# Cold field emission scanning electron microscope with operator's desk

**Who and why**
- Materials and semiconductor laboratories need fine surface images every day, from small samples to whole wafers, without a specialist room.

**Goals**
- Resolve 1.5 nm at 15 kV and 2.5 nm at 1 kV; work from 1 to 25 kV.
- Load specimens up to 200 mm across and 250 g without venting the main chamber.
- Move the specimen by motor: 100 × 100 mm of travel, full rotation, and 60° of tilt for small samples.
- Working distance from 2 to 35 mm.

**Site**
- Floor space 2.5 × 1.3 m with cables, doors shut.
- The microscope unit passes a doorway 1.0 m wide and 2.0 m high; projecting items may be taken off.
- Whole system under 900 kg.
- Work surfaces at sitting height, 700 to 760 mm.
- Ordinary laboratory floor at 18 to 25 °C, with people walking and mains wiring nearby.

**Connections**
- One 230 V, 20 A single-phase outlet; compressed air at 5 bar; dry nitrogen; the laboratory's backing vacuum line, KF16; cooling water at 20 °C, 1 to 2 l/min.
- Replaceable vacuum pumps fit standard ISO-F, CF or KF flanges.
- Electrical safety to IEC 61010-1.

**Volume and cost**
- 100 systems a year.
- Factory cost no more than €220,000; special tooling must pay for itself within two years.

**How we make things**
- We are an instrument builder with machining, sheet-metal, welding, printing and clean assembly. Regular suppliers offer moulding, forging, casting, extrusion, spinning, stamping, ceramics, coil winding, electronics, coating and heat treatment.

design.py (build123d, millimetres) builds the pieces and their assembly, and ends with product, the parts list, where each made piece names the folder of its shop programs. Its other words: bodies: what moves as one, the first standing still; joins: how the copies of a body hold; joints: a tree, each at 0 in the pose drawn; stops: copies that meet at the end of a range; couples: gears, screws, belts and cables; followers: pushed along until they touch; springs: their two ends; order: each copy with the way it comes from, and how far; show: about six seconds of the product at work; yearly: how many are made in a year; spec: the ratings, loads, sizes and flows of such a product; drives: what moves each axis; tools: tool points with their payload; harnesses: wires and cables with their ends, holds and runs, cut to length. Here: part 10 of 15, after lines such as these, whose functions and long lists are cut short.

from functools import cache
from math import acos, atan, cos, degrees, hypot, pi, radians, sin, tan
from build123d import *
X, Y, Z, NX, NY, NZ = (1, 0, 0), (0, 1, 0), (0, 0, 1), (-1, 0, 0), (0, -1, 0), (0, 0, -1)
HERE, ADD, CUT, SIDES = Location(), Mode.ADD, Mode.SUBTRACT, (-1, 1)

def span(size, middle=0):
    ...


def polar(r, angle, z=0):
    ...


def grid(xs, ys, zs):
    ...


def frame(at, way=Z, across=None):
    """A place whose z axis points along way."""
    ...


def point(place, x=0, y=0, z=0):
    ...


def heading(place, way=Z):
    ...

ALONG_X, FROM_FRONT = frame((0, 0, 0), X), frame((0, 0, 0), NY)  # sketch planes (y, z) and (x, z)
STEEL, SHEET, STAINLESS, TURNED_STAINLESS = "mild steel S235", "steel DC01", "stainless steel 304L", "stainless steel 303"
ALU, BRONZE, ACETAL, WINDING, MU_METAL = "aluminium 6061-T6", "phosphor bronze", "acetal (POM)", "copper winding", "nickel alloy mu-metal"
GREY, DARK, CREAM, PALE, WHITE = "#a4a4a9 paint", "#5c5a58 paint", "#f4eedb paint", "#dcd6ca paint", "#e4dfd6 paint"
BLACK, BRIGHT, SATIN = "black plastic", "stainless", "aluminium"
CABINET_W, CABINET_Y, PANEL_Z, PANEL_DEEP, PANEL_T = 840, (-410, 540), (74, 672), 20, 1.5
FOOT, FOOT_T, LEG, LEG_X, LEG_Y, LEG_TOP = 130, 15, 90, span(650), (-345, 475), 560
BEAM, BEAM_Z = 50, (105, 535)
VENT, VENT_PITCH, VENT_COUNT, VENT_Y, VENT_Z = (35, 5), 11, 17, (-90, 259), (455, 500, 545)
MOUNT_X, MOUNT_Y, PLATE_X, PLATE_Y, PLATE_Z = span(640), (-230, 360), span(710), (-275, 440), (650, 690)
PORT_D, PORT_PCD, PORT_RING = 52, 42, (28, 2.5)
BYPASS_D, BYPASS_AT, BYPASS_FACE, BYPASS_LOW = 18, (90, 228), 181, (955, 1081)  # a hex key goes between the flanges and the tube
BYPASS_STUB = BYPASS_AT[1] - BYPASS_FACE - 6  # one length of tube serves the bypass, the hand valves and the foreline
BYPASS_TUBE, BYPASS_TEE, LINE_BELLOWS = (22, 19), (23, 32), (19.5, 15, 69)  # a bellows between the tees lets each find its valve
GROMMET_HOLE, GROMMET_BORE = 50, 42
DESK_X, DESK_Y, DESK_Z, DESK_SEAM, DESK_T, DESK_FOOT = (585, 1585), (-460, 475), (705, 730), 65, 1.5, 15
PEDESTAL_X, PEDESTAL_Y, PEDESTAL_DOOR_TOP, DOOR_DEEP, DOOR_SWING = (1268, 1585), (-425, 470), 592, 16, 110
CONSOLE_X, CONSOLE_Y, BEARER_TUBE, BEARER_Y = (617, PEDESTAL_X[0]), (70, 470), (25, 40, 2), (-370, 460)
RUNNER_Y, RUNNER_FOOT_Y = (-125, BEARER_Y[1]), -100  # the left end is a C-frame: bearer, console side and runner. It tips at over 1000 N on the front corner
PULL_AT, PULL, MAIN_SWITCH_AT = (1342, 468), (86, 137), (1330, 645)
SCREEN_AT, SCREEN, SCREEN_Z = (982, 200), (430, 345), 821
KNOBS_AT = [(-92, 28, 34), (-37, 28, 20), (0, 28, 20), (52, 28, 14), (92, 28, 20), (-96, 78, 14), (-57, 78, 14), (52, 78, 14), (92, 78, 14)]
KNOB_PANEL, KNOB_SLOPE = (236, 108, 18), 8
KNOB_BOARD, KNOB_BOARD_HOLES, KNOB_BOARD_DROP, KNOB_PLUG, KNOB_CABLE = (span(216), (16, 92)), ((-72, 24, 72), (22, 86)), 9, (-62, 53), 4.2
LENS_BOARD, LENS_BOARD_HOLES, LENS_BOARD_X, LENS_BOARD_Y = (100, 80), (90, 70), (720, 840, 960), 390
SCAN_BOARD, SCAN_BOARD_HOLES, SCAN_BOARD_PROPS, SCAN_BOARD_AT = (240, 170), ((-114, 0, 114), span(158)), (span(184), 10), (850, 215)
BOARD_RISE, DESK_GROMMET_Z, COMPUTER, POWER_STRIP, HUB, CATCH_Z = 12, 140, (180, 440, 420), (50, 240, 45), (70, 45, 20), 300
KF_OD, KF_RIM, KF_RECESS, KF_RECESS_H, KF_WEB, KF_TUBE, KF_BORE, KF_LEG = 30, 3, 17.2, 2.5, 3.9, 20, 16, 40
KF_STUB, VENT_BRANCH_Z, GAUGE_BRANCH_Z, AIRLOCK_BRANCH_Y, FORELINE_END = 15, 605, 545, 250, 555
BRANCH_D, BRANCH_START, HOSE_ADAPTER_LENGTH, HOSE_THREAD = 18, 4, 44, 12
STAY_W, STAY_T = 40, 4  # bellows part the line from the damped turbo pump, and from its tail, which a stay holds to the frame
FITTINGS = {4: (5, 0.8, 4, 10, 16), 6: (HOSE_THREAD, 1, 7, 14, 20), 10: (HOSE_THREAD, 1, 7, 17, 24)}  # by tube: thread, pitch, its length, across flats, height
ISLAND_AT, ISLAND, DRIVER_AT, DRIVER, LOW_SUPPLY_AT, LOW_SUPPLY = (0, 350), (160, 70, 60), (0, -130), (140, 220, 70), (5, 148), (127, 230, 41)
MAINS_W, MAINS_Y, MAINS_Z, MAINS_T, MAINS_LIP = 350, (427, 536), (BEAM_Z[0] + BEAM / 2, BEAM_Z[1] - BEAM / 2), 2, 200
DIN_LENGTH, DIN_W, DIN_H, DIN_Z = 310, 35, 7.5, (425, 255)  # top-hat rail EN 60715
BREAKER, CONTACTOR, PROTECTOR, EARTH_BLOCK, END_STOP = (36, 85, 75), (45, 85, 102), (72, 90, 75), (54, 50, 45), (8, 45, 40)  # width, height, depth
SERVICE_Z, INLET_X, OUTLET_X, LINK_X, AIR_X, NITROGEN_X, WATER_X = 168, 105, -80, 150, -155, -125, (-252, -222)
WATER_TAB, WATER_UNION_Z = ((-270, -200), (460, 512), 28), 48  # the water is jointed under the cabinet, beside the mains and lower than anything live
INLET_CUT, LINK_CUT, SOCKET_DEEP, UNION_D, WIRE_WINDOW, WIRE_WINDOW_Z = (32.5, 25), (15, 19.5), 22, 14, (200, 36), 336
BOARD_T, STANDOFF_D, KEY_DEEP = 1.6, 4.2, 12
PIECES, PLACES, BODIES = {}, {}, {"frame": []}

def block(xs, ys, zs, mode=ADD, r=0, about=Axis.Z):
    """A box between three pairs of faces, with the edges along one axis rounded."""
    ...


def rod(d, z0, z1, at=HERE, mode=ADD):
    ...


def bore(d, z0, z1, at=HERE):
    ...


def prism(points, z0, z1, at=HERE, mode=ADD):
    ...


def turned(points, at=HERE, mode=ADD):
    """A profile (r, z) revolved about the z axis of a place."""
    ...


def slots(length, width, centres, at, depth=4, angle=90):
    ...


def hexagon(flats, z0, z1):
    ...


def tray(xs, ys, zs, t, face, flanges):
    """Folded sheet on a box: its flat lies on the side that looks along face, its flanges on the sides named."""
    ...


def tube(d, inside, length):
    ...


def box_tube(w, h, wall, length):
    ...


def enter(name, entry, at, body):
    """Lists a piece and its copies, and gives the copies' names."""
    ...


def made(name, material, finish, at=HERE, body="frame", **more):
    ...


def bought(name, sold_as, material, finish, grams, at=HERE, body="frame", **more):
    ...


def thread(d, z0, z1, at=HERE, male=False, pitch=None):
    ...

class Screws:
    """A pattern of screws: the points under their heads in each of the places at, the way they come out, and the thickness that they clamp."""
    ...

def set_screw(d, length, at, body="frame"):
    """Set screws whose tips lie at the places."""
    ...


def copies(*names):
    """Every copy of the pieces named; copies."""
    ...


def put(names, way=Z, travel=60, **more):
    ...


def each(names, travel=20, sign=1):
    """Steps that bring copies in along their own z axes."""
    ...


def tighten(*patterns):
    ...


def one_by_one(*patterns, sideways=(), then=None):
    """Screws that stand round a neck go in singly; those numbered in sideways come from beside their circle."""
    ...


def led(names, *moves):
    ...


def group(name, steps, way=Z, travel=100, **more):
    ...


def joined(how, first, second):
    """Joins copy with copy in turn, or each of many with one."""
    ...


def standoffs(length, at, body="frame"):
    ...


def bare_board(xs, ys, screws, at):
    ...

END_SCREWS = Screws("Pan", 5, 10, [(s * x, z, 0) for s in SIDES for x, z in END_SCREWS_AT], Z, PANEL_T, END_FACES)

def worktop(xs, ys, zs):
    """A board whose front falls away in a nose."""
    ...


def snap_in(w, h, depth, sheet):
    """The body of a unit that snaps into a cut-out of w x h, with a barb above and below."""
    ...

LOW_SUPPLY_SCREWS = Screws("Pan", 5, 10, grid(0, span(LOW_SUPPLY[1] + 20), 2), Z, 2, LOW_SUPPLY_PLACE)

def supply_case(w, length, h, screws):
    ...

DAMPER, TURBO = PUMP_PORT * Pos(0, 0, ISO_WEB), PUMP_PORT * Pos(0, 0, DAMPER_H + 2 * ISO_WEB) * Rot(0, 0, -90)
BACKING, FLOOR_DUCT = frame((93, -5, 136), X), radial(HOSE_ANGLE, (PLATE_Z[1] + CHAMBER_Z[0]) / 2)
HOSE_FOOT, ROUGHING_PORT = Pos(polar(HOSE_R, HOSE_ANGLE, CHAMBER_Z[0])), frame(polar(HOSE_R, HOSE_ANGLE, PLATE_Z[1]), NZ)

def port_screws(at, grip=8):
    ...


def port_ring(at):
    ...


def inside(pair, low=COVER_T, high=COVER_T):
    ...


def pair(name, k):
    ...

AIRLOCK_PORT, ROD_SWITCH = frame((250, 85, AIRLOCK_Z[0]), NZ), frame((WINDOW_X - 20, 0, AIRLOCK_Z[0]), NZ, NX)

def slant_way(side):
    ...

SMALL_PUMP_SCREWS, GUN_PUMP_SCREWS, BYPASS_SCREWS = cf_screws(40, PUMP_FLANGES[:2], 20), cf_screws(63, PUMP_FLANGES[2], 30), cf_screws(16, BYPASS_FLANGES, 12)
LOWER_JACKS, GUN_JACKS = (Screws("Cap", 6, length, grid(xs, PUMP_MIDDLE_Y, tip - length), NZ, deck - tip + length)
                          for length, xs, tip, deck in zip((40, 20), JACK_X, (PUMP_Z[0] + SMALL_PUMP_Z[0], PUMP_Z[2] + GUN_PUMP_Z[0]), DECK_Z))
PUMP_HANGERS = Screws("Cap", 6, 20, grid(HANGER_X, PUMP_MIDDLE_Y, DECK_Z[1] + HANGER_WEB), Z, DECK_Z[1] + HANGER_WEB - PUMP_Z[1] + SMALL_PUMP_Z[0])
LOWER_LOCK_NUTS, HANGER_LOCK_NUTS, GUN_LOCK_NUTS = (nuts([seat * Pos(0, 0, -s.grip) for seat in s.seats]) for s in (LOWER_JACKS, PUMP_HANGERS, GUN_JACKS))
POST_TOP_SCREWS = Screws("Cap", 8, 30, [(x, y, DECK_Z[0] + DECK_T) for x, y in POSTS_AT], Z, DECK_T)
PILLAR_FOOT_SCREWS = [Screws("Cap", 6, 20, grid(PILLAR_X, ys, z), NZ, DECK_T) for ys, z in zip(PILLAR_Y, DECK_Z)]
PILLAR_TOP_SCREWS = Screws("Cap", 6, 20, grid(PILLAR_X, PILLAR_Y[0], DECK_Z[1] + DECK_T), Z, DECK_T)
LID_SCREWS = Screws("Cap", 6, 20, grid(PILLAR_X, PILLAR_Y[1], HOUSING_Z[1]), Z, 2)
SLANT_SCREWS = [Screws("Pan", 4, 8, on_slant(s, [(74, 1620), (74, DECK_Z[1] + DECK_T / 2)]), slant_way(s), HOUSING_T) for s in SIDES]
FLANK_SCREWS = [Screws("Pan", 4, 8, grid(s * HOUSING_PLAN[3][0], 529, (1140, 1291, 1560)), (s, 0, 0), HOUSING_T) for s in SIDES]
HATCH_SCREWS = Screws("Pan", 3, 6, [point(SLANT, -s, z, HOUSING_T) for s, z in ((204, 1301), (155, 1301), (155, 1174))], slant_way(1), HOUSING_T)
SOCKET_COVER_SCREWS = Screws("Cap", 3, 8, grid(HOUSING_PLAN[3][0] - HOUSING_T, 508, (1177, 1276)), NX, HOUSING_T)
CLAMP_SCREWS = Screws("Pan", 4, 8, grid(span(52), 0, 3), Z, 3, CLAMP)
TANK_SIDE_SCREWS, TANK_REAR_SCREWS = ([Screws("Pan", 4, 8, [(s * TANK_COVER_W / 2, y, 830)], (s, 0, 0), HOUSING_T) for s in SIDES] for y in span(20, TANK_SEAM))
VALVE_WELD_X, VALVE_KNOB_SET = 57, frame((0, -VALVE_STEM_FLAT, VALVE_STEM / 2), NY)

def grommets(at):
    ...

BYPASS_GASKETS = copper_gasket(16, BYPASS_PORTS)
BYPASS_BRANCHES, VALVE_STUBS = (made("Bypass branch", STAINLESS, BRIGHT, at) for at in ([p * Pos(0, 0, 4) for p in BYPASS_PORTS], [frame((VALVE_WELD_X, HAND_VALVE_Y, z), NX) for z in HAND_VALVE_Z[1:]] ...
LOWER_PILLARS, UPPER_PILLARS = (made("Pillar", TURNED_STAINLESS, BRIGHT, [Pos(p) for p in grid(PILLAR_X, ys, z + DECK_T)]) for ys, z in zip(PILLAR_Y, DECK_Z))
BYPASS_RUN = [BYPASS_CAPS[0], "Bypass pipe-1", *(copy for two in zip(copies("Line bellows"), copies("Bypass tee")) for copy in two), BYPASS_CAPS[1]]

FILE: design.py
RACK_STEPS = [
    *put(BYPASS_GASKETS, Y, 10), *put("Bypass gauge", NY, 5),
    *group("bypass", [*(step for copy in BYPASS_RUN for step in put(copy)), *put(BYPASS_BRANCHES, NY), *put("CF16 flange", NY)], Y, 30), *one_by_one(BYPASS_SCREWS, sideways=(0, 5, 18, 23, 24)),
    *put("Pump deck", Y, 400), *tighten(POST_TOP_SCREWS), *put(LOWER_PILLARS), *tighten(PILLAR_FOOT_SCREWS[0]),
    *put(("CF40 gasket", "CF63 gasket"), Y), *put("Lower ion pump", Y, 340), *one_by_one(SMALL_PUMP_SCREWS, sideways=(8, 9)), *each(LOWER_LOCK_NUTS), *tighten(LOWER_JACKS),
    *put("Pump shelf"), *tighten(PILLAR_TOP_SCREWS), *put(HANGER_LOCK_NUTS, Y, 220), *tighten(PUMP_HANGERS),
    *put("Gun ion pump", Y, 340), *one_by_one(GUN_PUMP_SCREWS, sideways=[4]), *each(GUN_LOCK_NUTS), *tighten(GUN_JACKS),
    *put("Rear tank cover", Y, 200), *tighten(*TANK_REAR_SCREWS),
    *put(UPPER_PILLARS), *one_by_one(PILLAR_FOOT_SCREWS[1]), *put("Housing lid"), *tighten(LID_SCREWS), *put("Cable saddle"), *tighten(CLAMP_SCREWS),
    *put("Valve knob", X), *each(set_screw(4, 8, [at * VALVE_KNOB_SET for at in PLACES["Valve knob"]]), 25), *put("Knob disc", X), *put("Left pump cover", Z, 560),
    *group("right pump cover", [*put("Right pump cover"), *put("Valve hatch", slant_way(1)), *tighten(HATCH_SCREWS), *put("Bake socket", X), *put("Socket cover", X), *tighten(SOCKET_COVER_SCREWS)], X, 260),
    *tighten(*SLANT_SCREWS), *put("Rear pump cover", Y), *tighten(*FLANK_SCREWS), *each("Aligning screw", 30), *each("Aligning handle", 30),
]


# ---------------------------------------------------------------- Desk

CARCASS_Z, FLOOR_Z = (DESK_FOOT, DESK_Z[0]), DESK_FOOT + PANEL_DEEP
CARCASS_MIDDLE, DOOR_BACK = sum(CARCASS_Z) / 2, PEDESTAL_Y[0] - 2
PEDESTAL, CONSOLE = (Pos(sum(xs) / 2, sum(ys) / 2, CARCASS_MIDDLE) for xs, ys in ((PEDESTAL_X, PEDESTAL_Y), (CONSOLE_X, CONSOLE_Y)))
PEDESTAL_SIZE, CONSOLE_SIZE = ((xs[1] - xs[0], ys[1] - ys[0], CARCASS_Z[1] - CARCASS_Z[0]) for xs, ys in ((PEDESTAL_X, PEDESTAL_Y), (CONSOLE_X, CONSOLE_Y)))


def deck_holes(size, z):
    return grid(span(size[0] - 80), span(size[1] - 80), z - CARCASS_MIDDLE)


CARCASSES = ((PEDESTAL, PEDESTAL_SIZE), (CONSOLE, CONSOLE_SIZE))
RUNNER = frame((CONSOLE_X[0] - BEARER_TUBE[0] / 2, RUNNER_Y[1], FLOOR_Z - DESK_T + BEARER_TUBE[1] / 2), NY)
*CARCASS_FEET, RUNNER_FOOT = DESK_FEET = [*(PEDESTAL * Pos(p) for p in deck_holes(PEDESTAL_SIZE, 0)), *(CONSOLE * Pos(p) for p in deck_holes(CONSOLE_SIZE, 0)[:2]), Pos(point(RUNNER)[0], RUNNER_FOOT_Y, 0)]
RUNNER_SCREW = Screws("Pan", 4, 8, [(0, 0, FLOOR_Z - DESK_T + BEARER_TUBE[2])], Z, BEARER_TUBE[2], RUNNER_FOOT)
DESK_FOOT_SCREWS = Screws("Pan", 4, 8, [(0, 0, FLOOR_Z)], Z, DESK_T, CARCASS_FEET)
DESK_TOP_SCREWS = [Screws("Tapping", 4.2, 16, deck_holes(size, DESK_Z[0] - DESK_T), NZ, DESK_T, at) for at, size in CARCASSES]
BEARER_SCREWS = Screws("Tapping", 4.2, 16, grid(CONSOLE_X[0] - BEARER_TUBE[0] / 2, (-330, 20), DESK_Z[0] - 2), NZ, 2)
HEADER_SCREWS = Screws("Pan", 3, 6, grid(inside(PEDESTAL_X, 11, 11), DOOR_BACK + 0.5, (604, 676)), NY, DESK_T)
PEDESTAL_BACK_SCREWS = Screws("Pan", 3, 6, grid(span(PEDESTAL_SIZE[0] - 22), PEDESTAL_SIZE[1] / 2 + DESK_T, span(600)), Y, DESK_T, PEDESTAL)
CONSOLE_FACES = [CONSOLE, CONSOLE * Rot(0, 0, 180)]
CONSOLE_SCREWS = Screws("Pan", 3, 6, grid(span(CONSOLE_SIZE[0] - 22), CONSOLE_SIZE[1] / 2 + DESK_T, (-300, 270)), Y, DESK_T, CONSOLE_FACES)
DOOR_HINGES = [frame((PEDESTAL_X[1] + 4, DOOR_BACK + 1, z), Z, Y) for z in (110, 500)]
BEARER = frame((CONSOLE_X[0] - BEARER_TUBE[0] / 2, BEARER_Y[1], DESK_Z[0] - BEARER_TUBE[1] / 2), NY)
SCREEN_PLACE, SMALL_SCREEN = Pos(*SCREEN_AT, DESK_Z[1]), Pos(672, 165, DESK_Z[1]) * Rot(0, 0, -25)
KNOB_BOX = Pos(963, -184, DESK_Z[1])
KNOB_FACE = Pos(0, 0, KNOB_PANEL[2]) * Rot(KNOB_SLOPE, 0, 0)
KNOB_PLACES = [KNOB_BOX * KNOB_FACE * Pos(x, y, 0) for x, y, _ in KNOBS_AT]
KNOB_BASE_SCREWS = Screws("Tapping", 2.9, 9.5, grid(span(KNOB_PANEL[0] - 14), (7, KNOB_PANEL[1] - 7), 2.6), NZ, 1.4, KNOB_BOX)
KNOB_BOARD_PLACE, KNOB_OUTLET = KNOB_BOX * KNOB_FACE * Pos(0, 0, -KNOB_BOARD_DROP - BOARD_T), KNOB_FACE * frame((-KNOB_PANEL[0] / 2, KNOB_PLUG[1], -6.2), NX)
KNOB_BOARD_SCREWS = Screws("Tapping", 2.9, 9.5, grid(*KNOB_BOARD_HOLES, 0), NZ, BOARD_T, KNOB_BOARD_PLACE)
PEDESTAL_FLOOR, CONSOLE_FLOOR = (at * Pos(0, 0, FLOOR_Z - DESK_Z[0]) for at in (PEDESTAL, CONSOLE))
LENS_BOARDS, SCAN_BOARD_PLACE = [Pos(x, LENS_BOARD_Y, FLOOR_Z - DESK_T + BOARD_RISE) for x in LENS_BOARD_X], Pos(*SCAN_BOARD_AT, FLOOR_Z - DESK_T + BOARD_RISE)
LENS_BOARD_SCREWS = Screws("Pan", 3, 6, grid(*map(span, LENS_BOARD_HOLES), BOARD_T), Z, BOARD_T, LENS_BOARDS)
SCAN_BOARD_SCREWS = Screws("Pan", 3, 6, grid(*SCAN_BOARD_HOLES, BOARD_T) + grid(*SCAN_BOARD_PROPS, BOARD_T), Z, BOARD_T, SCAN_BOARD_PLACE)
CONSOLE_POSTS = [seat * Pos(0, 0, -BOARD_T - BOARD_RISE) for seat in LENS_BOARD_SCREWS.seats + SCAN_BOARD_SCREWS.seats]
CONSOLE_SUPPLY, STRIP_PLACE, COMPUTER_PLACE, HUB_PLACE = Pos(1120, 250, FLOOR_Z), Pos(1520, 280, FLOOR_Z), Pos(sum(PEDESTAL_X) / 2, -160, FLOOR_Z), Pos(905, 385, DESK_Z[1])
CONSOLE_SUPPLY_SCREWS = Screws("Tapping", 4.2, 16, [point(seat) for seat in LOW_SUPPLY_SCREWS.own], Z, 2, CONSOLE_SUPPLY)
POWER_STRIP_SCREWS = Screws("Tapping", 4.2, 16, grid(0, span(POWER_STRIP[1] + 20), 2), Z, 2, STRIP_PLACE)
CATCH_SCREWS = Screws("Pan", 3, 6, grid(PEDESTAL_X[0] + 12, DOOR_BACK, span(46, CATCH_Z)), NY, 2)
SIDE_GROMMET, PEDESTAL_GROMMET = frame((CONSOLE_X[0], sum(CONSOLE_Y) / 2, DESK_GROMMET_Z), NX), frame((PEDESTAL_X[0] + 60, PEDESTAL_Y[1] + DESK_T, 2 * DESK_GROMMET_Z), Y)
MOUSE, MOUSE_TAIL = Pos(1455, -258, DESK_Z[1] + 3) * Rot(0, 0, -8), frame((0, 62, 6), Y)
PANEL_GROMMETS = [face * frame((250, CONSOLE_SIZE[1] / 2 + DESK_T, DESK_GROMMET_Z - CARCASS_MIDDLE), Y) for face in CONSOLE_FACES]


def carcass_side(at, size, *patterns):
    tray((size[0] / 2 - PANEL_DEEP, size[0] / 2), span(size[1]), span(size[2]), DESK_T, X, (Y, NY))
    for pattern in patterns:
        pattern.tap(at)
        pattern.tap(at * Rot(0, 0, 180))


def carcass_deck(size):
    tray(span(size[0] - 2 * DESK_T), span(size[1] - 8), (size[2] / 2 - PANEL_DEEP, size[2] / 2), DESK_T, Z, (X, NX, Y, NY))
    bore(4.8, -DESK_T, 0, [Pos(p) for p in deck_holes(size, DESK_Z[0])])


def make_pedestal_side():
    with BuildPart() as side:
        carcass_side(*CARCASSES[0], HEADER_SCREWS, PEDESTAL_BACK_SCREWS, CATCH_SCREWS)
    return side.part


def make_pedestal_deck():
    with BuildPart() as deck:
        carcass_deck(PEDESTAL_SIZE)
        POWER_STRIP_SCREWS.tap(PEDESTAL_FLOOR)
    return deck.part


def make_console_side():
    with BuildPart() as side:
        carcass_side(*CARCASSES[1], CONSOLE_SCREWS)
        bore(GROMMET_HOLE, -DESK_T, 0, CONSOLE_FACES[1].inverse() * SIDE_GROMMET)
    return side.part


def make_console_deck():
    with BuildPart() as deck:
        carcass_deck(CONSOLE_SIZE)
        bore(STANDOFF_D, 0, DESK_T, [CONSOLE_FLOOR.inverse() * post for post in CONSOLE_POSTS])
        CONSOLE_SUPPLY_SCREWS.tap(CONSOLE_FLOOR)
    return deck.part


def carcass_panel(size, short, screws, grommet):
    with BuildPart() as panel:
        block(span(size[0] - 1), (size[1] / 2, size[1] / 2 + DESK_T), inside(span(size[2]), 0, short))
        slots(*VENT, [((k - (VENT_COUNT - 1) / 2) * VENT_PITCH, z) for k in range(VENT_COUNT) for z in span(480)], frame((0, size[1] / 2, 0), Y))
        bore(GROMMET_HOLE, -DESK_T, 0, grommet)
        screws.clear()
    return panel.part


def make_pedestal_back():
    return carcass_panel(PEDESTAL_SIZE, 1, PEDESTAL_BACK_SCREWS, PEDESTAL.inverse() * PEDESTAL_GROMMET)


def make_console_panel():
    return carcass_panel(CONSOLE_SIZE, 42, CONSOLE_SCREWS, CONSOLE.inverse() * PANEL_GROMMETS[0])


def make_door_catch():
    x = point(CATCH_SCREWS.seats[0])[0]
    with BuildPart() as catch:
        block(span(14, x), (DOOR_BACK, PEDESTAL_Y[0]), span(56, CATCH_Z), r=3, about=Axis.Y)
        block(span(14, x), (DOOR_BACK - DOOR_DEEP + DESK_T, DOOR_BACK), span(34, CATCH_Z), r=2, about=Axis.Y)
        CATCH_SCREWS.clear()
    return catch.part


def make_power_strip():
    return supply_case(*POWER_STRIP, POWER_STRIP_SCREWS)


def make_lens_board():
    with BuildPart() as board:
        block(*map(span, LENS_BOARD), (0, BOARD_T))
        LENS_BOARD_SCREWS.clear(d=3.2)
    return board.part


def make_scan_board():
    return bare_board(*map(span, SCAN_BOARD), SCAN_BOARD_SCREWS, SCAN_BOARD_PLACE)


def make_desk_bearer():  # welded along the whole of the console's side, which takes its load edgewise
    with BuildPart() as bearer:
        add(box_tube(*BEARER_TUBE, BEARER_Y[1] - BEARER_Y[0]))
        BEARER_SCREWS.clear(BEARER, sink=BEARER_TUBE[1])
    return bearer.part


def make_desk_runner():
    with BuildPart() as runner:
        add(box_tube(*BEARER_TUBE, RUNNER_Y[1] - RUNNER_Y[0]))
        RUNNER_SCREW.clear(RUNNER, sink=BEARER_TUBE[1])
    return runner.part


def make_pedestal_header():
    with BuildPart() as header:
        block(PEDESTAL_X, (PEDESTAL_Y[0] - DESK_T, PEDESTAL_Y[0]), (PEDESTAL_DOOR_TOP + 1, DESK_Z[0] - 0.5))
        block(span(44, MAIN_SWITCH_AT[0]), span(6, PEDESTAL_Y[0]), span(50, MAIN_SWITCH_AT[1]), CUT)
        HEADER_SCREWS.clear()
    return header.part


def make_switch_bezel():
    with BuildPart() as bezel:
        block(span(54), span(62), (0, 5), r=8)
        fillet(bezel.edges().group_by(Axis.Z)[-1], 2)
        snap_in(44, 50, 7, DESK_T)
        block(span(40), span(46), (-7, 0), CUT)
        block(span(28), span(46), (2, 5), CUT, 3)
        block(span(22), span(36), (0, 2), CUT)
    return bezel.part


def make_pedestal_door():
    with BuildPart() as door:
        tray(PEDESTAL_X, (DOOR_BACK - DOOR_DEEP, DOOR_BACK), (DESK_FOOT, PEDESTAL_DOOR_TOP), DESK_T, NY, (X, NX, Z, NZ))
        block(span(PULL[0] - 14, PULL_AT[0]), span(6, DOOR_BACK - DOOR_DEEP), span(PULL[1] - 14, PULL_AT[1]), CUT)
    return door.part


def make_flush_pull():
    with BuildPart() as pull:
        block(span(PULL[0]), span(PULL[1]), (0, 4), r=3)
        chamfer(pull.edges().group_by(Axis.Z)[-1], 1.5)
        snap_in(PULL[0] - 14, PULL[1] - 14, 14, DESK_T)
        block((-4, 31), span(102), (-12, 4), CUT, 8)
    return pull.part


def hinge_half(side, knuckle):
    """One leaf of a stop hinge: it lies on y = 4, and its lug meets the other's when the door is open."""
    lug = 90 - DOOR_SWING / 2
    with BuildPart() as leaf:
        block((side * 4.2, side * 15), (2, 4), span(50))
        block((0, side * 5), (2, 4), knuckle)
        rod(8, *knuckle)
        prism([(side * x, -y) for x, y in (polar(4.8, lug)[:2], polar(9, lug)[:2], (9, -2), (4.8, -2))], *span(50))
        if side > 0:
            rod(4, 0, 25.1)
            rod(7, 25.1, 27)
        else:
            bore(4.1, *knuckle)
    return leaf.part


def make_fixed_hinge_leaf():
    return hinge_half(1, (-25, 0))


def make_door_hinge_leaf():
    return hinge_half(-1, (0, 25))


def make_front_desk_top():
    with BuildPart() as top:
        worktop(DESK_X, (DESK_Y[0], DESK_SEAM), DESK_Z)
        for pattern in (*DESK_TOP_SCREWS, BEARER_SCREWS):
            pattern.tap(HERE)
    return top.part


def make_rear_desk_top():
    with BuildPart() as top:
        block(DESK_X, (DESK_SEAM + 1, DESK_Y[1]), DESK_Z, r=2)
        for pattern in DESK_TOP_SCREWS:
            pattern.tap(HERE)
    return top.part


def make_computer():
    w, deep, high = COMPUTER
    with BuildPart() as computer:
        block(span(w), span(deep), (0, high), r=5, about=Axis.Y)
        for z in (340, 385):
            block(span(148), span(4, -deep / 2), span(41, z), CUT)
    return computer.part


def make_usb_hub():
    with BuildPart() as hub:
        block(span(HUB[0]), span(HUB[1]), (0, HUB[2]), r=6)
        fillet(hub.edges().group_by(Axis.Z)[-1], 2)
    return hub.part


def make_monitor_case():
    w, h = SCREEN
    low = SCREEN_Z - DESK_Z[1]
    with BuildPart() as case:
        block(span(w), (0, 28), (low, low + h), r=5, about=Axis.Y)
        block(span(w - 90), (28, 55), (low + 40, low + h - 40), r=20, about=Axis.Y)
        block(span(w - 32), (0, 2), (low + 30, low + h - 18), CUT)
        block(span(w - 18), (2, 4), (low + 23, low + h - 11), CUT)
        rod(6, 0, 1, [frame((x, 0, low + 13), NY) for x in range(-54, 73, 18)])
    return case.part


def make_monitor_screen():
    w, h = SCREEN
    low = SCREEN_Z - DESK_Z[1]
    with BuildPart() as screen:
        block(span(w - 22), (2, 4), (low + 25, low + h - 13))
    return screen.part


def make_monitor_stand():
    with BuildPart() as stand:
        with BuildSketch(Plane((0, 75, 0))):
            Ellipse(118, 95)
        extrude(amount=8)
        with BuildSketch(Plane((0, 75, 8))):
            Ellipse(118, 95)
        with BuildSketch(Plane((0, 75, 26))):
            Ellipse(50, 36)
        loft()
        block(span(68), (55, 90), (20, 280), r=8)
    return stand.part


SMALL_TILT = Pos(0, 0, 22) * Rot(-12, 0, 0)


def make_chamber_monitor():
    with BuildPart() as monitor:
        prism([(-94, 0, 5), (94, 0, 5), (94, 116, 5), (-94, 116, 5)], -20, 0, SMALL_TILT * FROM_FRONT)
        prism([(-78, 18), (78, 18), (78, 106), (-78, 106)], -1.5, 0, SMALL_TILT * FROM_FRONT, CUT)
        rod(6, 0, 1, [SMALL_TILT * frame((x, 0, 9), NY) for x in range(-24, 49, 12)])
        block(span(36), (8, 34), (6, 50), r=6)
        prism([(-58, -62, 10), (0, -28, 30), (58, -62, 10), (42, 50, 16), (-42, 50, 16)], 0, 8)
    return monitor.part


KEYBOARD_FACE, KEY_PITCH = Pos(0, 0, 14) * Rot(4, 0, 0), 19
KEY_FIELDS = [(-214, 10, 15, 5), (-214, 114, 15, 1), (77, 10, 3, 1), (96, 29, 1, 1), (77, 67, 3, 2), (77, 114, 3, 1), (140, 10, 4, 5)]


def key_bed(mode):
    prism([(-214, 10), (216, 10), (216, 133), (-214, 133)], -5, -3, KEYBOARD_FACE, mode)
    for x, y, columns, rows in KEY_FIELDS:
        with Locations(KEYBOARD_FACE * Pos(x + columns * KEY_PITCH / 2, y + rows * KEY_PITCH / 2, 0)):
            Box(columns * KEY_PITCH, rows * KEY_PITCH, 6, mode=mode)


def make_keyboard_case():
    with BuildPart() as case:
        block(span(446), (0, 148), (0, 30), r=6)
        split(bisect_by=Plane(KEYBOARD_FACE), keep=Keep.BOTTOM)
        key_bed(CUT)
    return case.part


def make_keyboard_keys():
    caps = [KEYBOARD_FACE * Pos(x + (i + 0.5) * KEY_PITCH, y + (k + 0.5) * KEY_PITCH, 5) for x, y, columns, rows in KEY_FIELDS for i in range(columns) for k in range(rows)]
    with BuildPart() as keys:
        key_bed(ADD)
        with Locations(*caps):
            Box(KEY_PITCH - 4, KEY_PITCH - 4, 8)
    return keys.part


def make_mouse_pad():
    with BuildPart() as pad:
        block(span(250), span(205), (0, 3), r=10)
    return pad.part


def make_mouse():
    with BuildPart() as mouse:
        for z, w, length in ((0, 29, 55), (12, 32, 58), (26, 27, 47), (36, 13, 22)):
            with BuildSketch(Plane((0, -z / 4, z))):
                Ellipse(length, w, rotation=90)
        loft()
        block(span(1), (14, 60), (16, 40), CUT)  # between its two buttons
        rod(20, -3, 3, frame((0, 22, 25), X))
        rod(6, -12, 0, MOUSE_TAIL)
    return mouse.part


def make_stage_controller():
    with BuildPart() as case:
        prism([(0, 0), (125, 0), (125, 36, 6), (45, 36, 30), (0, 16, 5)], *span(76), ALONG_X)
        bore(52, 30, 36, Pos(0, 82, 0))
    return case.part


def make_controller_stick():
    with BuildPart() as stick:
        turned([(0, 30), (26, 30), (26, 37), (10, 41), (3, 42), (3, 54), (6, 58), (6, 78, 4), (0, 78)], Pos(0, 82, 0))
    return stick.part


def make_knob_panel():
    w, deep, _ = KNOB_PANEL
    with BuildPart() as shell:
        for wall, mode in ((0, ADD), (2.5, CUT)):
            with BuildPart(mode=mode):
                block(span(w - 2 * wall), (wall, deep - wall), (4, 40), r=6 - wall)
                split(bisect_by=Plane(KNOB_FACE).offset(-wall), keep=Keep.BOTTOM)
                if wall:
                    bore(11, -40, 0, KNOB_BASE_SCREWS.own)
        rod(8, -KNOB_BOARD_DROP, -1, [KNOB_FACE * Pos(p) for p in grid(*KNOB_BOARD_HOLES, 0)])
        bore(7.5, -3, 0, [KNOB_FACE * Pos(x, y, 0) for x, y, _ in KNOBS_AT])
        bore(KNOB_CABLE, -3, 0, KNOB_OUTLET)
        KNOB_BASE_SCREWS.tap()
        KNOB_BOARD_SCREWS.tap(KNOB_BOX, 0.1)
    return shell.part


def make_knob_board():
    with BuildPart() as board:
        add(bare_board(*KNOB_BOARD, KNOB_BOARD_SCREWS, KNOB_BOARD_PLACE))
        bore(2.8, 0, BOARD_T, [Pos(x, lug, 0) for x, y, _ in KNOBS_AT for lug in span(11.2, y)])  # for the encoders' lugs
    return board.part


def make_knob_panel_base():
    with BuildPart() as base:
        block(span(KNOB_PANEL[0]), (0, KNOB_PANEL[1]), (0, 4), r=6)
        KNOB_BASE_SCREWS.clear(sink=3)
    return base.part


def make_encoder():
    with BuildPart() as encoder:
        block(span(12), span(13), (-KNOB_BOARD_DROP, -2.5))
        rod(7, -2.5, 3)
        rod(6, 3, 13)
    return encoder.part


def control_knob(d):
    with BuildPart() as knob:
        turned([(3, 3.5), (d / 2, 3.5), (d / 2, 18, 1.5), (0, 18), (0, 13), (3, 13)])
    return knob.part


def make_knob_34():
    return control_knob(34)


def make_knob_20():
    return control_knob(20)


def make_knob_14():
    return control_knob(14)


def make_camera_adapter():
    with BuildPart() as adapter:
        block(span(54), span(76), (0, 42), r=4)
        fillet(adapter.edges().group_by(Axis.Z)[-1], 2)
    return adapter.part


made("Pedestal side", SHEET, GREY, [PEDESTAL, PEDESTAL * Rot(0, 0, 180)])
made("Pedestal deck", SHEET, GREY, [PEDESTAL_FLOOR, PEDESTAL])
made("Console side", SHEET, GREY, CONSOLE_FACES)
made("Console deck", SHEET, GREY, [CONSOLE_FLOOR, CONSOLE])
made("Pedestal back", SHEET, GREY, PEDESTAL)
made("Console panel", SHEET, GREY, CONSOLE_FACES)
made("Desk bearer", STEEL, GREY, BEARER)
made("Desk runner", STEEL, GREY, RUNNER)
made("Pedestal header", SHEET, GREY)
MAIN_SWITCH = frame((MAIN_SWITCH_AT[0], PEDESTAL_Y[0] - DESK_T, MAIN_SWITCH_AT[1]), NY)
made("Switch bezel", "PA12", "#ecebe6 plastic", MAIN_SWITCH)
DESK_SWITCH = enter("Rocker switch", PIECES["Rocker switch"], MAIN_SWITCH * Pos(0, 0, 2), "frame")
made("Pedestal door", SHEET, GREY, body="pedestal door")
bought("Flush pull", "snap-in flush pull 86 x 137, dark chrome", "ABS", "#57524b plastic", 90, frame((PULL_AT[0], DOOR_BACK - DOOR_DEEP, PULL_AT[1]), NY), "pedestal door")
bought("Fixed hinge leaf", "weld-on stop hinge 50 x 30, opens 110 degrees", "mild steel S235", GREY, 22, DOOR_HINGES)
bought("Door hinge leaf", PIECES["Fixed hinge leaf"]["bought"], "mild steel S235", GREY, 18, DOOR_HINGES, "pedestal door")


def make_desk_foot():
    with BuildPart() as foot:
        turned([(0, 0), (22, 0, 3), (25, FLOOR_Z - DESK_T), (0, FLOOR_Z - DESK_T)])
        DESK_FOOT_SCREWS.tap()
    return foot.part


bought("Desk foot", "equipment foot 50 x 33.5 with M4 insert", "PA6", BLACK, 45, DESK_FEET, threads=DESK_FOOT_SCREWS.threads())
made("Front desk top", "MDF", CREAM)
made("Rear desk top", "MDF", PALE)
bought("Computer", "tower computer, 230 V 350 W", "steel", "#d8d5cc paint", 11000, COMPUTER_PLACE)
bought("USB hub", "desk USB hub, four ports, 5 V 1 W", "ABS", "#ecebe6 plastic", 60, HUB_PLACE)
bought("Power strip", "filtered mains distributor 230 V 10 A, four C13 outlets, terminals for a remote switch", "steel", "zinc steel", 600, STRIP_PLACE)
bought("Door catch", "magnetic catch 56 x 14, 30 N", "PA6", BLACK, 18)
DESK_SUPPLY = enter("Low voltage supply", PIECES["Low voltage supply"], CONSOLE_SUPPLY, "frame")
made("Lens board", "FR4", "green plastic", LENS_BOARDS)
made("Scan board", "FR4", "green plastic", SCAN_BOARD_PLACE)
CONSOLE_STANDOFFS, DESK_BUSHES = standoffs(BOARD_RISE, CONSOLE_POSTS), grommets([SIDE_GROMMET, PEDESTAL_GROMMET, *PANEL_GROMMETS])
bought("Monitor case", "LCD monitor 21 inch, 230 V 45 W", "ABS", "#d3d5d6 plastic", 3200, SCREEN_PLACE)
bought("Monitor screen", PIECES["Monitor case"]["bought"], "glass", "#141215 plastic", 1500, SCREEN_PLACE)
bought("Monitor stand", PIECES["Monitor case"]["bought"], "steel", BLACK, 2600, SCREEN_PLACE)
bought("Chamber monitor", "LCD monitor 7 inch on its stand, 12 V 6 W", "ABS", "#232427 plastic", 480, SMALL_SCREEN)
KEYBOARD = Pos(986, -12, DESK_Z[1])
bought("Keyboard case", "USB keyboard", "ABS", "#cfcfcf plastic", 550, KEYBOARD)
bought("Keyboard keys", "USB keyboard", "ABS", BLACK, 250, KEYBOARD)
bought("Mouse pad", "mouse pad 250 x 205", "PVC", "#cfd0e0 plastic", 90, Pos(1444, -266, DESK_Z[1]))
bought("Mouse", "USB mouse, 5 V", "ABS", "#2c3036 plastic", 95, MOUSE)
CONTROLLER = Pos(750, -226, DESK_Z[1]) * Rot(0, 0, 8)
bought("Stage controller", "two-axis joystick in a desk case, 5 V", "ABS", "#e9e4d6 plastic", 260, CONTROLLER)
bought("Controller stick", PIECES["Stage controller"]["bought"], "ABS", BLACK, 30, CONTROLLER)
made("Knob panel", "PA12", WHITE, KNOB_BOX)
made("Knob panel base", ALU, WHITE, KNOB_BOX)
made("Knob board", "FR4", "green plastic", KNOB_BOARD_PLACE)
bought("Encoder", "rotary encoder 12 mm for boards, 24 pulses, knurled shaft 6", "steel", "zinc steel", 6, KNOB_PLACES)
KNOBS = [copy for at, (_, _, d) in zip(KNOB_PLACES, KNOBS_AT) for copy in bought(f"Knob {d}", f"push-on control knob {d} x 14.5, bore 6", "ABS", "#4b4a4c plastic", round(d * d / 90), at)]
ADAPTER = Pos(1260, 108, DESK_Z[1])
bought("Camera adapter", "desk power adapter 12 V 12 W", "ABS", BLACK, 220, ADAPTER)

ON_FRONT_TOP, ON_REAR_TOP = copies("Keyboard case", "Mouse pad", "Stage controller", "Knob panel base"), copies("Keyboard case", "Monitor stand", "Chamber monitor", "Camera adapter", "USB hub")
DESK_JOINS = [  # the carcass is spot welded
    *[[deck, side, "weld"] for name in ("Pedestal", "Console") for deck in copies(f"{name} deck") for side in copies(f"{name} side")],
    ["Console side-1", "Pedestal side-2", "weld"], *joined("weld", copies("Desk bearer", "Desk runner"), "Console side-2"),
    *joined("weld", "Fixed hinge leaf", "Pedestal side-1"), *joined("weld", "Door hinge leaf", "Pedestal door"),
    *joined("snap", "Flush pull", "Pedestal door"), *joined("snap", "Switch bezel", "Pedestal header"), *joined("snap", DESK_SWITCH, "Switch bezel"), *joined("press", KNOBS, "Encoder"),
    *joined("rests", ON_FRONT_TOP, "Front desk top"), *joined("rests", ON_REAR_TOP, "Rear desk top"), *joined("rests", "Mouse", "Mouse pad"), *joined("rests", "Computer", "Pedestal deck-1"),
    *joined("press", CONSOLE_STANDOFFS, "Console deck-1"), *joined("snap", DESK_BUSHES, copies("Console side-2", "Pedestal back", "Console panel")), *joined("solder", "Encoder", "Knob board"),
]
DESK_STEPS = [
    *group("desk", [
        *put("Pedestal side-2"), *put("Pedestal deck", X), *put("Pedestal side-1", X), *put("Console side-1", NX), *put("Console deck", NX), *put("Console side-2", NX), *put(("Desk bearer", "Desk runner"), NX),
        *put(("Fixed hinge leaf", "Door hinge leaf"), X), *put("Door catch", NY), *tighten(CATCH_SCREWS), *put("Pedestal door", NY), *put("Flush pull", NY), *put(CONSOLE_STANDOFFS, NZ, 14), *put("Desk foot", NZ), *tighten(DESK_FOOT_SCREWS), *each(RUNNER_SCREW.copies, 50),
        *put(("Front desk top", "Rear desk top")), *each([c for s in DESK_TOP_SCREWS for c in s.copies], 60), *tighten(BEARER_SCREWS),
        *put(("Lens board", "Scan board", DESK_SUPPLY)), *each(LENS_BOARD_SCREWS.copies + SCAN_BOARD_SCREWS.copies, LOW_SUPPLY[2] + 20), *each(CONSOLE_SUPPLY_SCREWS.copies, LOW_SUPPLY[2] + 20), *each(DESK_BUSHES[0]),
        *put("Computer", Y, 900), *put("Power strip"), *each(POWER_STRIP_SCREWS.copies, POWER_STRIP[2] + 20),
        *put("Pedestal header", NY), *tighten(HEADER_SCREWS), *put("Switch bezel", NY), *put(DESK_SWITCH, NY),
    ], X, 300),
    *put(("Monitor case", "Monitor screen", "Monitor stand")), *put(("Keyboard case", "Keyboard keys")), *put(("Stage controller", "Controller stick")),
    *put(("Chamber monitor", "Camera adapter", "Mouse pad", "USB hub")), *put("Mouse"),
    *group("knob panel", [
        *put("Knob panel"), *group("knob board", [*put("Knob board"), *each("Encoder")], heading(KNOB_BOARD_PLACE, NZ), 50), *tighten(KNOB_BOARD_SCREWS),
        *each(KNOBS), *put("Knob panel base", NZ), *tighten(KNOB_BASE_SCREWS),
    ]),
    *put("Pedestal back", Y), *tighten(PEDESTAL_BACK_SCREWS), *put("Console panel-1", Y), *put("Console panel-2", NY), *tighten(CONSOLE_SCREWS), *each(DESK_BUSHES[1:]),
]


# ---------------------------------------------------------------- Roughing, backing and venting


def mated(port):
    """Where the flange lies that is clamped to a port."""
    return port * Pos(0, 0, KF_WEB) * Rot(180, 0, 0)


VALVE_SIDE, VALVE_SEAT = frame((KF_LEG, 0, 0), X), frame((0, 0, -KF_LEG), NZ)
BACKING_PORT = TURBO * BACKING
ROUGH_X, ROUGH_Y, FORELINE_Z = *point(HOSE_FOOT)[:2], point(BACKING_PORT)[2]
ROUGHING_PORTS = [frame((ROUGH_X, ROUGH_Y, FORELINE_Z + KF_LEG + KF_WEB), NZ), frame((ROUGH_X - KF_LEG, ROUGH_Y, VENT_BRANCH_Z), NX), frame((ROUGH_X + KF_LEG, ROUGH_Y, GAUGE_BRANCH_Z), X)]
ANGLE_VALVES = [frame(point(port, z=KF_WEB + KF_LEG), top, heading(port, NZ)) for port, top in ((BACKING_PORT, X), (ROUGHING_PORTS[0], NY), (ROUGHING_PORTS[1], NY))]
FORELINE_PORTS = [*[mated(valve * VALVE_SEAT) for valve in ANGLE_VALVES[:2]], frame((ROUGH_X, FORELINE_END, FORELINE_Z), Y)]
AIRLOCK_BRANCH = frame((ROUGH_X + KF_LEG, AIRLOCK_BRANCH_Y, FORELINE_Z), X, Z)
ANGLE_VALVES.append(AIRLOCK_BRANCH * Pos(0, 0, KF_WEB + KF_LEG))
HOSE_PORTS = [ANGLE_VALVES[2] * VALVE_SEAT, ANGLE_VALVES[3] * VALVE_SIDE * Rot(0, 0, 90)]
NITROGEN_ADAPTER, AIRLOCK_ADAPTER = HOSE_ADAPTERS = [frame(point(port, z=KF_WEB), heading(port, NZ), side) for port, side in zip(HOSE_PORTS, (X, NX))]
ADAPTER_END, ADAPTER_SIDE, VENT_INLET = frame((0, 0, -HOSE_ADAPTER_LENGTH), NZ), frame((KF_TUBE / 2 - 1.5, 0, -26), X), Pos(0, 0, 42)
KF_JOINTS = [port * Pos(0, 0, KF_WEB / 2) for port in (BACKING_PORT, *ROUGHING_PORTS, *FORELINE_PORTS[:2], AIRLOCK_BRANCH, *HOSE_PORTS)]
KF_HALVES = [at * Rot(0, 0, turn) * frame((0, 0, 0), Y) for at in KF_JOINTS for turn in (0, 180)]
KF_SCREWS = Screws("Cap", 4, 16, [(24, 0, 8)], Z, 8.5, KF_HALVES)
ROUGHING_SCREWS = port_screws(ROUGHING_PORT)


def kf_back(r):
    return KF_RIM + (KF_OD / 2 - r) * tan(radians(15))

def kf_port(length, at=HERE):
    """A KF16 flange with its face at the place, on a tube."""
    turned([(0, 0), (KF_OD / 2, 0), (KF_OD / 2, -KF_RIM), (KF_TUBE / 2, -kf_back(KF_TUBE / 2)), (KF_TUBE / 2, -length), (0, -length)], at)
    bore(KF_RECESS, -KF_RECESS_H, 0, at)
    bore(KF_BORE, -length, 0, at)


def make_kf16_flange():
    with BuildPart() as flange:
        kf_port(KF_STUB)
    return flange.part


def make_kf16_ring():
    web = KF_WEB / 2
    with BuildPart() as ring:
        turned([(7.5, -web - 2), (8.5, -web - 2), (8.5, -web), (13.5, -web, 1.5), (13.5, web, 1.5), (8.5, web), (8.5, web + 2), (7.5, web + 2)])
    return ring.part


def make_kf16_clamp_half():
    groove = [(r, KF_WEB / 2 + kf_back(r)) for r in (0, KF_OD / 2 + 2)]
    with BuildPart() as clamp:
        rod(40, -8, 8, FROM_FRONT)
        block(span(58), span(16), (0, 8))
        turned([*groove, *[(r, -z) for r, z in groove[::-1]]], FROM_FRONT, CUT)
        bore(KF_TUBE + 2, -8, 8, FROM_FRONT)
        split(bisect_by=Plane.XY.offset(0.5))
        KF_SCREWS.clear()
        bore(4, 0, 8, Pos(-24, 0, 0))
    return clamp.part


def make_angle_valve():
    with BuildPart() as valve:
        rod(33, -14, 99)
        kf_port(KF_LEG, VALVE_SIDE)
        kf_port(KF_LEG - 10, VALVE_SEAT)
        bore(26, -11, 20)
    return valve.part


def make_chamber_gauge():
    with BuildPart() as gauge:
        rod(38, -80, -24)
        kf_port(30)
    return gauge.part


def make_roughing_flange():
    with BuildPart() as flange:
        rod(PORT_D, 0, 8)
        bore(KF_BORE, 0, 8)
        ROUGHING_SCREWS.clear()
    return flange.part


def tee_pipe(at, length, branches):
    with BuildPart() as pipe:
        add(tube(KF_TUBE, KF_BORE, length))
        bore(BRANCH_D, BRANCH_START, KF_TUBE, [at.inverse() * branch for branch in branches])
    return pipe.part


ROUGHING_PIPE, FORELINE = ROUGHING_PORT * Pos(0, 0, 8), frame(point(FORELINE_PORTS[1], z=-KF_STUB), Y)
ROUGHING_BRANCHES = [port * Pos(0, 0, -KF_LEG) for port in (*ROUGHING_PORTS[1:], AIRLOCK_BRANCH)]
FORELINE_BRANCH = frame((ROUGH_X, *point(FORELINE_PORTS[0])[1:]), X, Z)
FORELINE_TAIL, FORELINE_STAY = FORELINE_PORTS[2] * Pos(0, 0, -KF_STUB - BYPASS_STUB), frame((ROUGH_X, LEG_Y[1] + BEAM / 2, FORELINE_Z), Y)
BELLOWS_PLACES = [at * Pos(0, 0, -LINE_BELLOWS[2]) for at in (FORELINE_PORTS[0] * Pos(0, 0, -KF_STUB), FORELINE_TAIL)]
STAY_SCREWS = Screws("Pan", 5, 10, grid(span(STAY_W - 18), BEAM_Z[1] - FORELINE_Z, STAY_T), Z, STAY_T, FORELINE_STAY)


def make_roughing_pipe():
    return tee_pipe(ROUGHING_PIPE, point(ROUGHING_PIPE)[2] - point(ROUGHING_PORTS[0])[2] - KF_STUB, ROUGHING_BRANCHES[:2])


def make_foreline():
    return tee_pipe(FORELINE, point(BELLOWS_PLACES[-1])[1] - point(FORELINE)[1], [FORELINE_BRANCH, ROUGHING_BRANCHES[2]])


def branch(reach):
    """A side pipe, coped to the bore of the pipe that it stands in."""
    with BuildPart() as pipe:
        add(tube(BRANCH_D, BRANCH_D - 3, reach - KF_STUB - BRANCH_START))
        bore(KF_BORE, *span(KF_TUBE), frame((0, 0, -BRANCH_START), Y))
    return pipe.part


def make_roughing_branch():
    return branch(KF_LEG)


def make_foreline_stay():
    with BuildPart() as stay:
        block(span(STAY_W), (-STAY_W / 2, BEAM_Z[1] - FORELINE_Z + 18), (0, STAY_T), r=6)
        bore(BYPASS_D + 0.1, 0, STAY_T)
        STAY_SCREWS.clear()
    return stay.part


def make_hose_adapter():
    with BuildPart() as adapter:
        turned([(0, 0), (KF_OD / 2, 0), (KF_OD / 2, -KF_RIM), (KF_TUBE / 2, -kf_back(KF_TUBE / 2)), (KF_TUBE / 2, -HOSE_ADAPTER_LENGTH), (0, -HOSE_ADAPTER_LENGTH)])  # KF16
        bore(KF_RECESS, -KF_RECESS_H, 0)
        bore(8, -HOSE_ADAPTER_LENGTH, 0)
        bore(HOSE_THREAD, -11, 0, ADAPTER_END)
        block((point(ADAPTER_SIDE)[0], KF_TUBE), span(KF_TUBE), span(18, point(ADAPTER_SIDE)[2]), CUT)
        bore(5, -6, 0, ADAPTER_SIDE)
    return adapter.part


def make_hose_fitting(size):
    d, _, length, flats, high = FITTINGS[size]
    with BuildPart() as fitting:
        rod(d, -length, 0)
        hexagon(flats, 0, 5)
        rod(flats - 0.2, 5, high - 2)
        rod(size + 4, high - 2, high)
        bore(0.7 * size, -length, high)
    return fitting.part


def hose_fitting(size, at):
    d, pitch, length, flats, _ = FITTINGS[size]
    return bought(f"Hose fitting {size}", f"push-in fitting M{d} x {pitch}, {size} mm tube, with its seal", "brass", "nickel", flats, at, threads=thread(d, -length, 0, male=True, pitch=pitch))


def make_vent_valve():
    with BuildPart() as valve:
        rod(5, -4, 0)
        hexagon(14, 0, 8)
        rod(19, 8, 34)
        rod(9, 34, point(VENT_INLET)[2])
    return valve.part


made("Roughing flange", STAINLESS, BRIGHT, ROUGHING_PORT)
made("Roughing pipe", STAINLESS, BRIGHT, ROUGHING_PIPE)
made("Roughing branch", STAINLESS, BRIGHT, [at * Pos(0, 0, BRANCH_START) for at in (*ROUGHING_BRANCHES, FORELINE_BRANCH)])
made("Foreline", STAINLESS, BRIGHT, FORELINE)
FORELINE_BELLOWS = made("Line bellows", "stainless steel 316L", BRIGHT, BELLOWS_PLACES)
FORELINE_STUBS = made("Bypass branch", STAINLESS, BRIGHT, [FORELINE_BRANCH * Pos(0, 0, KF_LEG - KF_STUB), FORELINE_TAIL])
made("Foreline stay", STAINLESS, BRIGHT, FORELINE_STAY)
KF_FLANGES = made("KF16 flange", STAINLESS, BRIGHT, [*ROUGHING_PORTS, *FORELINE_PORTS, AIRLOCK_BRANCH])
KF_RINGS = bought("KF16 ring", "KF16 centring ring with FKM O-ring", "stainless steel 304", BRIGHT, 5, KF_JOINTS)
bought("KF16 clamp half", "half of a two-bolt KF16 clamp", "aluminium", SATIN, 19, KF_HALVES, threads=thread(4, 0.5, 8, Pos(-24, 0, 0)))
bought("Angle valve", "bellows-sealed KF16 corner valve, spring shut, opened by 5 bar", "aluminium", SATIN, 220, ANGLE_VALVES)
made("Hose adapter", TURNED_STAINLESS, BRIGHT, HOSE_ADAPTERS, threads=thread(HOSE_THREAD, -9, 0, ADAPTER_END, pitch=1) + thread(5, -5, 0, ADAPTER_SIDE))
HOSE_FITTINGS = hose_fitting(4, NITROGEN_ADAPTER * ADAPTER_SIDE) + hose_fitting(6, NITROGEN_ADAPTER * ADAPTER_END) + hose_fitting(10, [AIRLOCK_ADAPTER * ADAPTER_END, AIRLOCK_PORT])
bought("Vent valve", "vacuum venting solenoid valve M5, shut without current, push-in 4, 24 V 2 W", "stainless steel", DARK, 45, AIRLOCK_ADAPTER * ADAPTER_SIDE, threads=thread(5, -4, 0, male=True))
bought("Chamber gauge", "compact cold cathode and Pirani gauge on KF16, 24 V 2 W", "stainless steel 304", DARK, 280, mated(ROUGHING_PORTS[2]))

CLAMP_WAYS = {0: (0, 0, -40), 2: (0, 0, 70), 3: (0, 40, 70), 5: (0, -70, -40), 6: (0, 0, 40), 7: (0, 0, -40), 9: (-80, 0, 0), 16: (0, 25, 80), 17: (0, -25, 80)}


def clamp_steps(names, travel):
    """Clamp halves and their screws; some come round the neighbouring pipes."""
    return [step for k, copy in enumerate(copies(names)) for step in led(copy, Vector(heading(KF_HALVES[k])) * travel, *([CLAMP_WAYS[k]] if k in CLAMP_WAYS else []))]


FORELINE_JOINS = [
    *joined("weld", copies("Roughing flange", pair("Roughing branch", 0)), "Roughing pipe"), *joined("weld", pair("Roughing branch", 1), "Foreline"),
    *joined("weld", FORELINE_STUBS, FORELINE_BELLOWS), *joined("weld", FORELINE_STUBS, ["Roughing branch-4", "Foreline stay-1"]), *joined("weld", FORELINE_BELLOWS[1], "Foreline"),
    *joined("weld", KF_FLANGES, copies("Roughing pipe", pair("Roughing branch", 0), FORELINE_BELLOWS[0], "Foreline", FORELINE_STUBS[1], "Roughing branch-3")),
]
FORELINE_STEPS = [
    *led(port_ring(ROUGHING_PORT), (0, 0, -90)),
    {"group": "roughing line", "steps": [*put("Roughing pipe"), *put("Roughing flange"), *each(pair("Roughing branch", 0)), *each(KF_FLANGES[:3])]},
    *led("@roughing line", (0, 0, -190), (0, -550, 0)),
    *one_by_one(ROUGHING_SCREWS, then=(0, 0, -36)),
    *[step for ring in KF_RINGS[:3] for step in each(ring)], *led(KF_RINGS[3], (20, 0, 0), (0, 0, 50)), *put("Angle valve-2", NZ, 30), *led("Angle valve-3", (-10, 0, 0), (0, -60, 0)), *led("Chamber gauge", (6, 0, 0), (0, 60, 0), (0, 0, 40)),
    *put(KF_RINGS[5], Y, 10),
    {"group": "foreline", "steps": [
        *put("Foreline"), *each(pair("Roughing branch", 1)), *each(FORELINE_STUBS[0]), *each(FORELINE_BELLOWS), *each(FORELINE_STUBS[1]), *each("Foreline stay", 60),
        *each(KF_FLANGES[3:]), *put(KF_RINGS[4], X), *put("Angle valve-1", X),
    ]}, *put("@foreline", Y, 500), *tighten(STAY_SCREWS),
    *put(KF_RINGS[6], X, 10), *put("Angle valve-4", X, 10), *put(KF_RINGS[7], Y, 10), *put(KF_RINGS[8], Z, 80),
    *group("nitrogen adapter", [*put("Hose adapter-1"), *each(HOSE_FITTINGS[:2])], Y, 10), *group("airlock adapter", [*put("Hose adapter-2"), *each(HOSE_FITTINGS[2]), *each("Vent valve")], Z, 50),
    *clamp_steps("KF16 clamp half", 20), *clamp_steps(KF_SCREWS.copies, 17),
]


# ---------------------------------------------------------------- Mains plate and services

MAINS_FACE = MAINS_Y[0] + MAINS_T
DIN_RAILS, WINDOW_STRIP = [frame((0, MAINS_FACE, z), Y) for z in DIN_Z], frame((0, MAINS_Y[0], WIRE_WINDOW_Z), Y)
INLET, OUTLET, LINK_SOCKET, AIR_UNION, NITROGEN_UNION = [frame((x, MAINS_Y[1], SERVICE_Z), Y) for x in (INLET_X, OUTLET_X, LINK_X, AIR_X, NITROGEN_X)]
WATER_UNIONS = [frame((x, WATER_TAB[1][1], WATER_UNION_Z), Y) for x in WATER_X]
UNIONS, EARTH_STUDS = [AIR_UNION, NITROGEN_UNION, *WATER_UNIONS], [frame((x, MAINS_Y[0], 165), Y) for x in (40, 10)]
REGULATOR, REGULATOR_PORTS = frame((-138, MAINS_Y[0], 285), NY), [frame((20 * s, 0, 30), (s, 0, 0)) for s in SIDES]
MAINS_SCREWS = [Screws("Pan", 5, 10, grid(span(MAINS_W - 24), LEG_Y[1], z + out[2] * MAINS_T), out, MAINS_T) for z, out in zip(MAINS_Z, (Z, NZ))]
DIN_SCREWS = Screws("Pan", 4, 8, grid(span(DIN_LENGTH - 14), 0, 1), Z, 1, DIN_RAILS)
REGULATOR_SCREWS = Screws("Pan", 4, 8, grid(span(56), 30, 2), Z, 2, REGULATOR)
BOND_SCREW = Screws("Pan", 5, 10, [(-20, 400, PLATE_Z[0] - 1)], NZ, 1)  # earths all that floats on the air mounts


def rail_row(rail, *sizes):
    """Devices side by side between two end stops: the stops' places, then theirs."""
    widths = [size[0] for size in (END_STOP, *sizes, END_STOP)]
    places = [rail * Pos(sum(widths[:k]) + (w - sum(widths)) / 2, 0, 0) for k, w in enumerate(widths)]
    return [places[0], places[-1]], *places[1:-1]


UPPER_STOPS, ISOLATOR, MAIN_BREAKER, COIL_BREAKER, PUMP_CONTACTOR, LOW_BREAKER, ION_BREAKER, DESK_CONTACTOR = rail_row(DIN_RAILS[0], *[BREAKER] * 3, CONTACTOR, BREAKER, BREAKER, CONTACTOR)
LOWER_STOPS, PROTECTOR_PLACE, EARTH_PLACE, DESK_BREAKER = rail_row(DIN_RAILS[1] * Pos(BREAKER[0] / 2, 0, 0), PROTECTOR, EARTH_BLOCK, BREAKER)
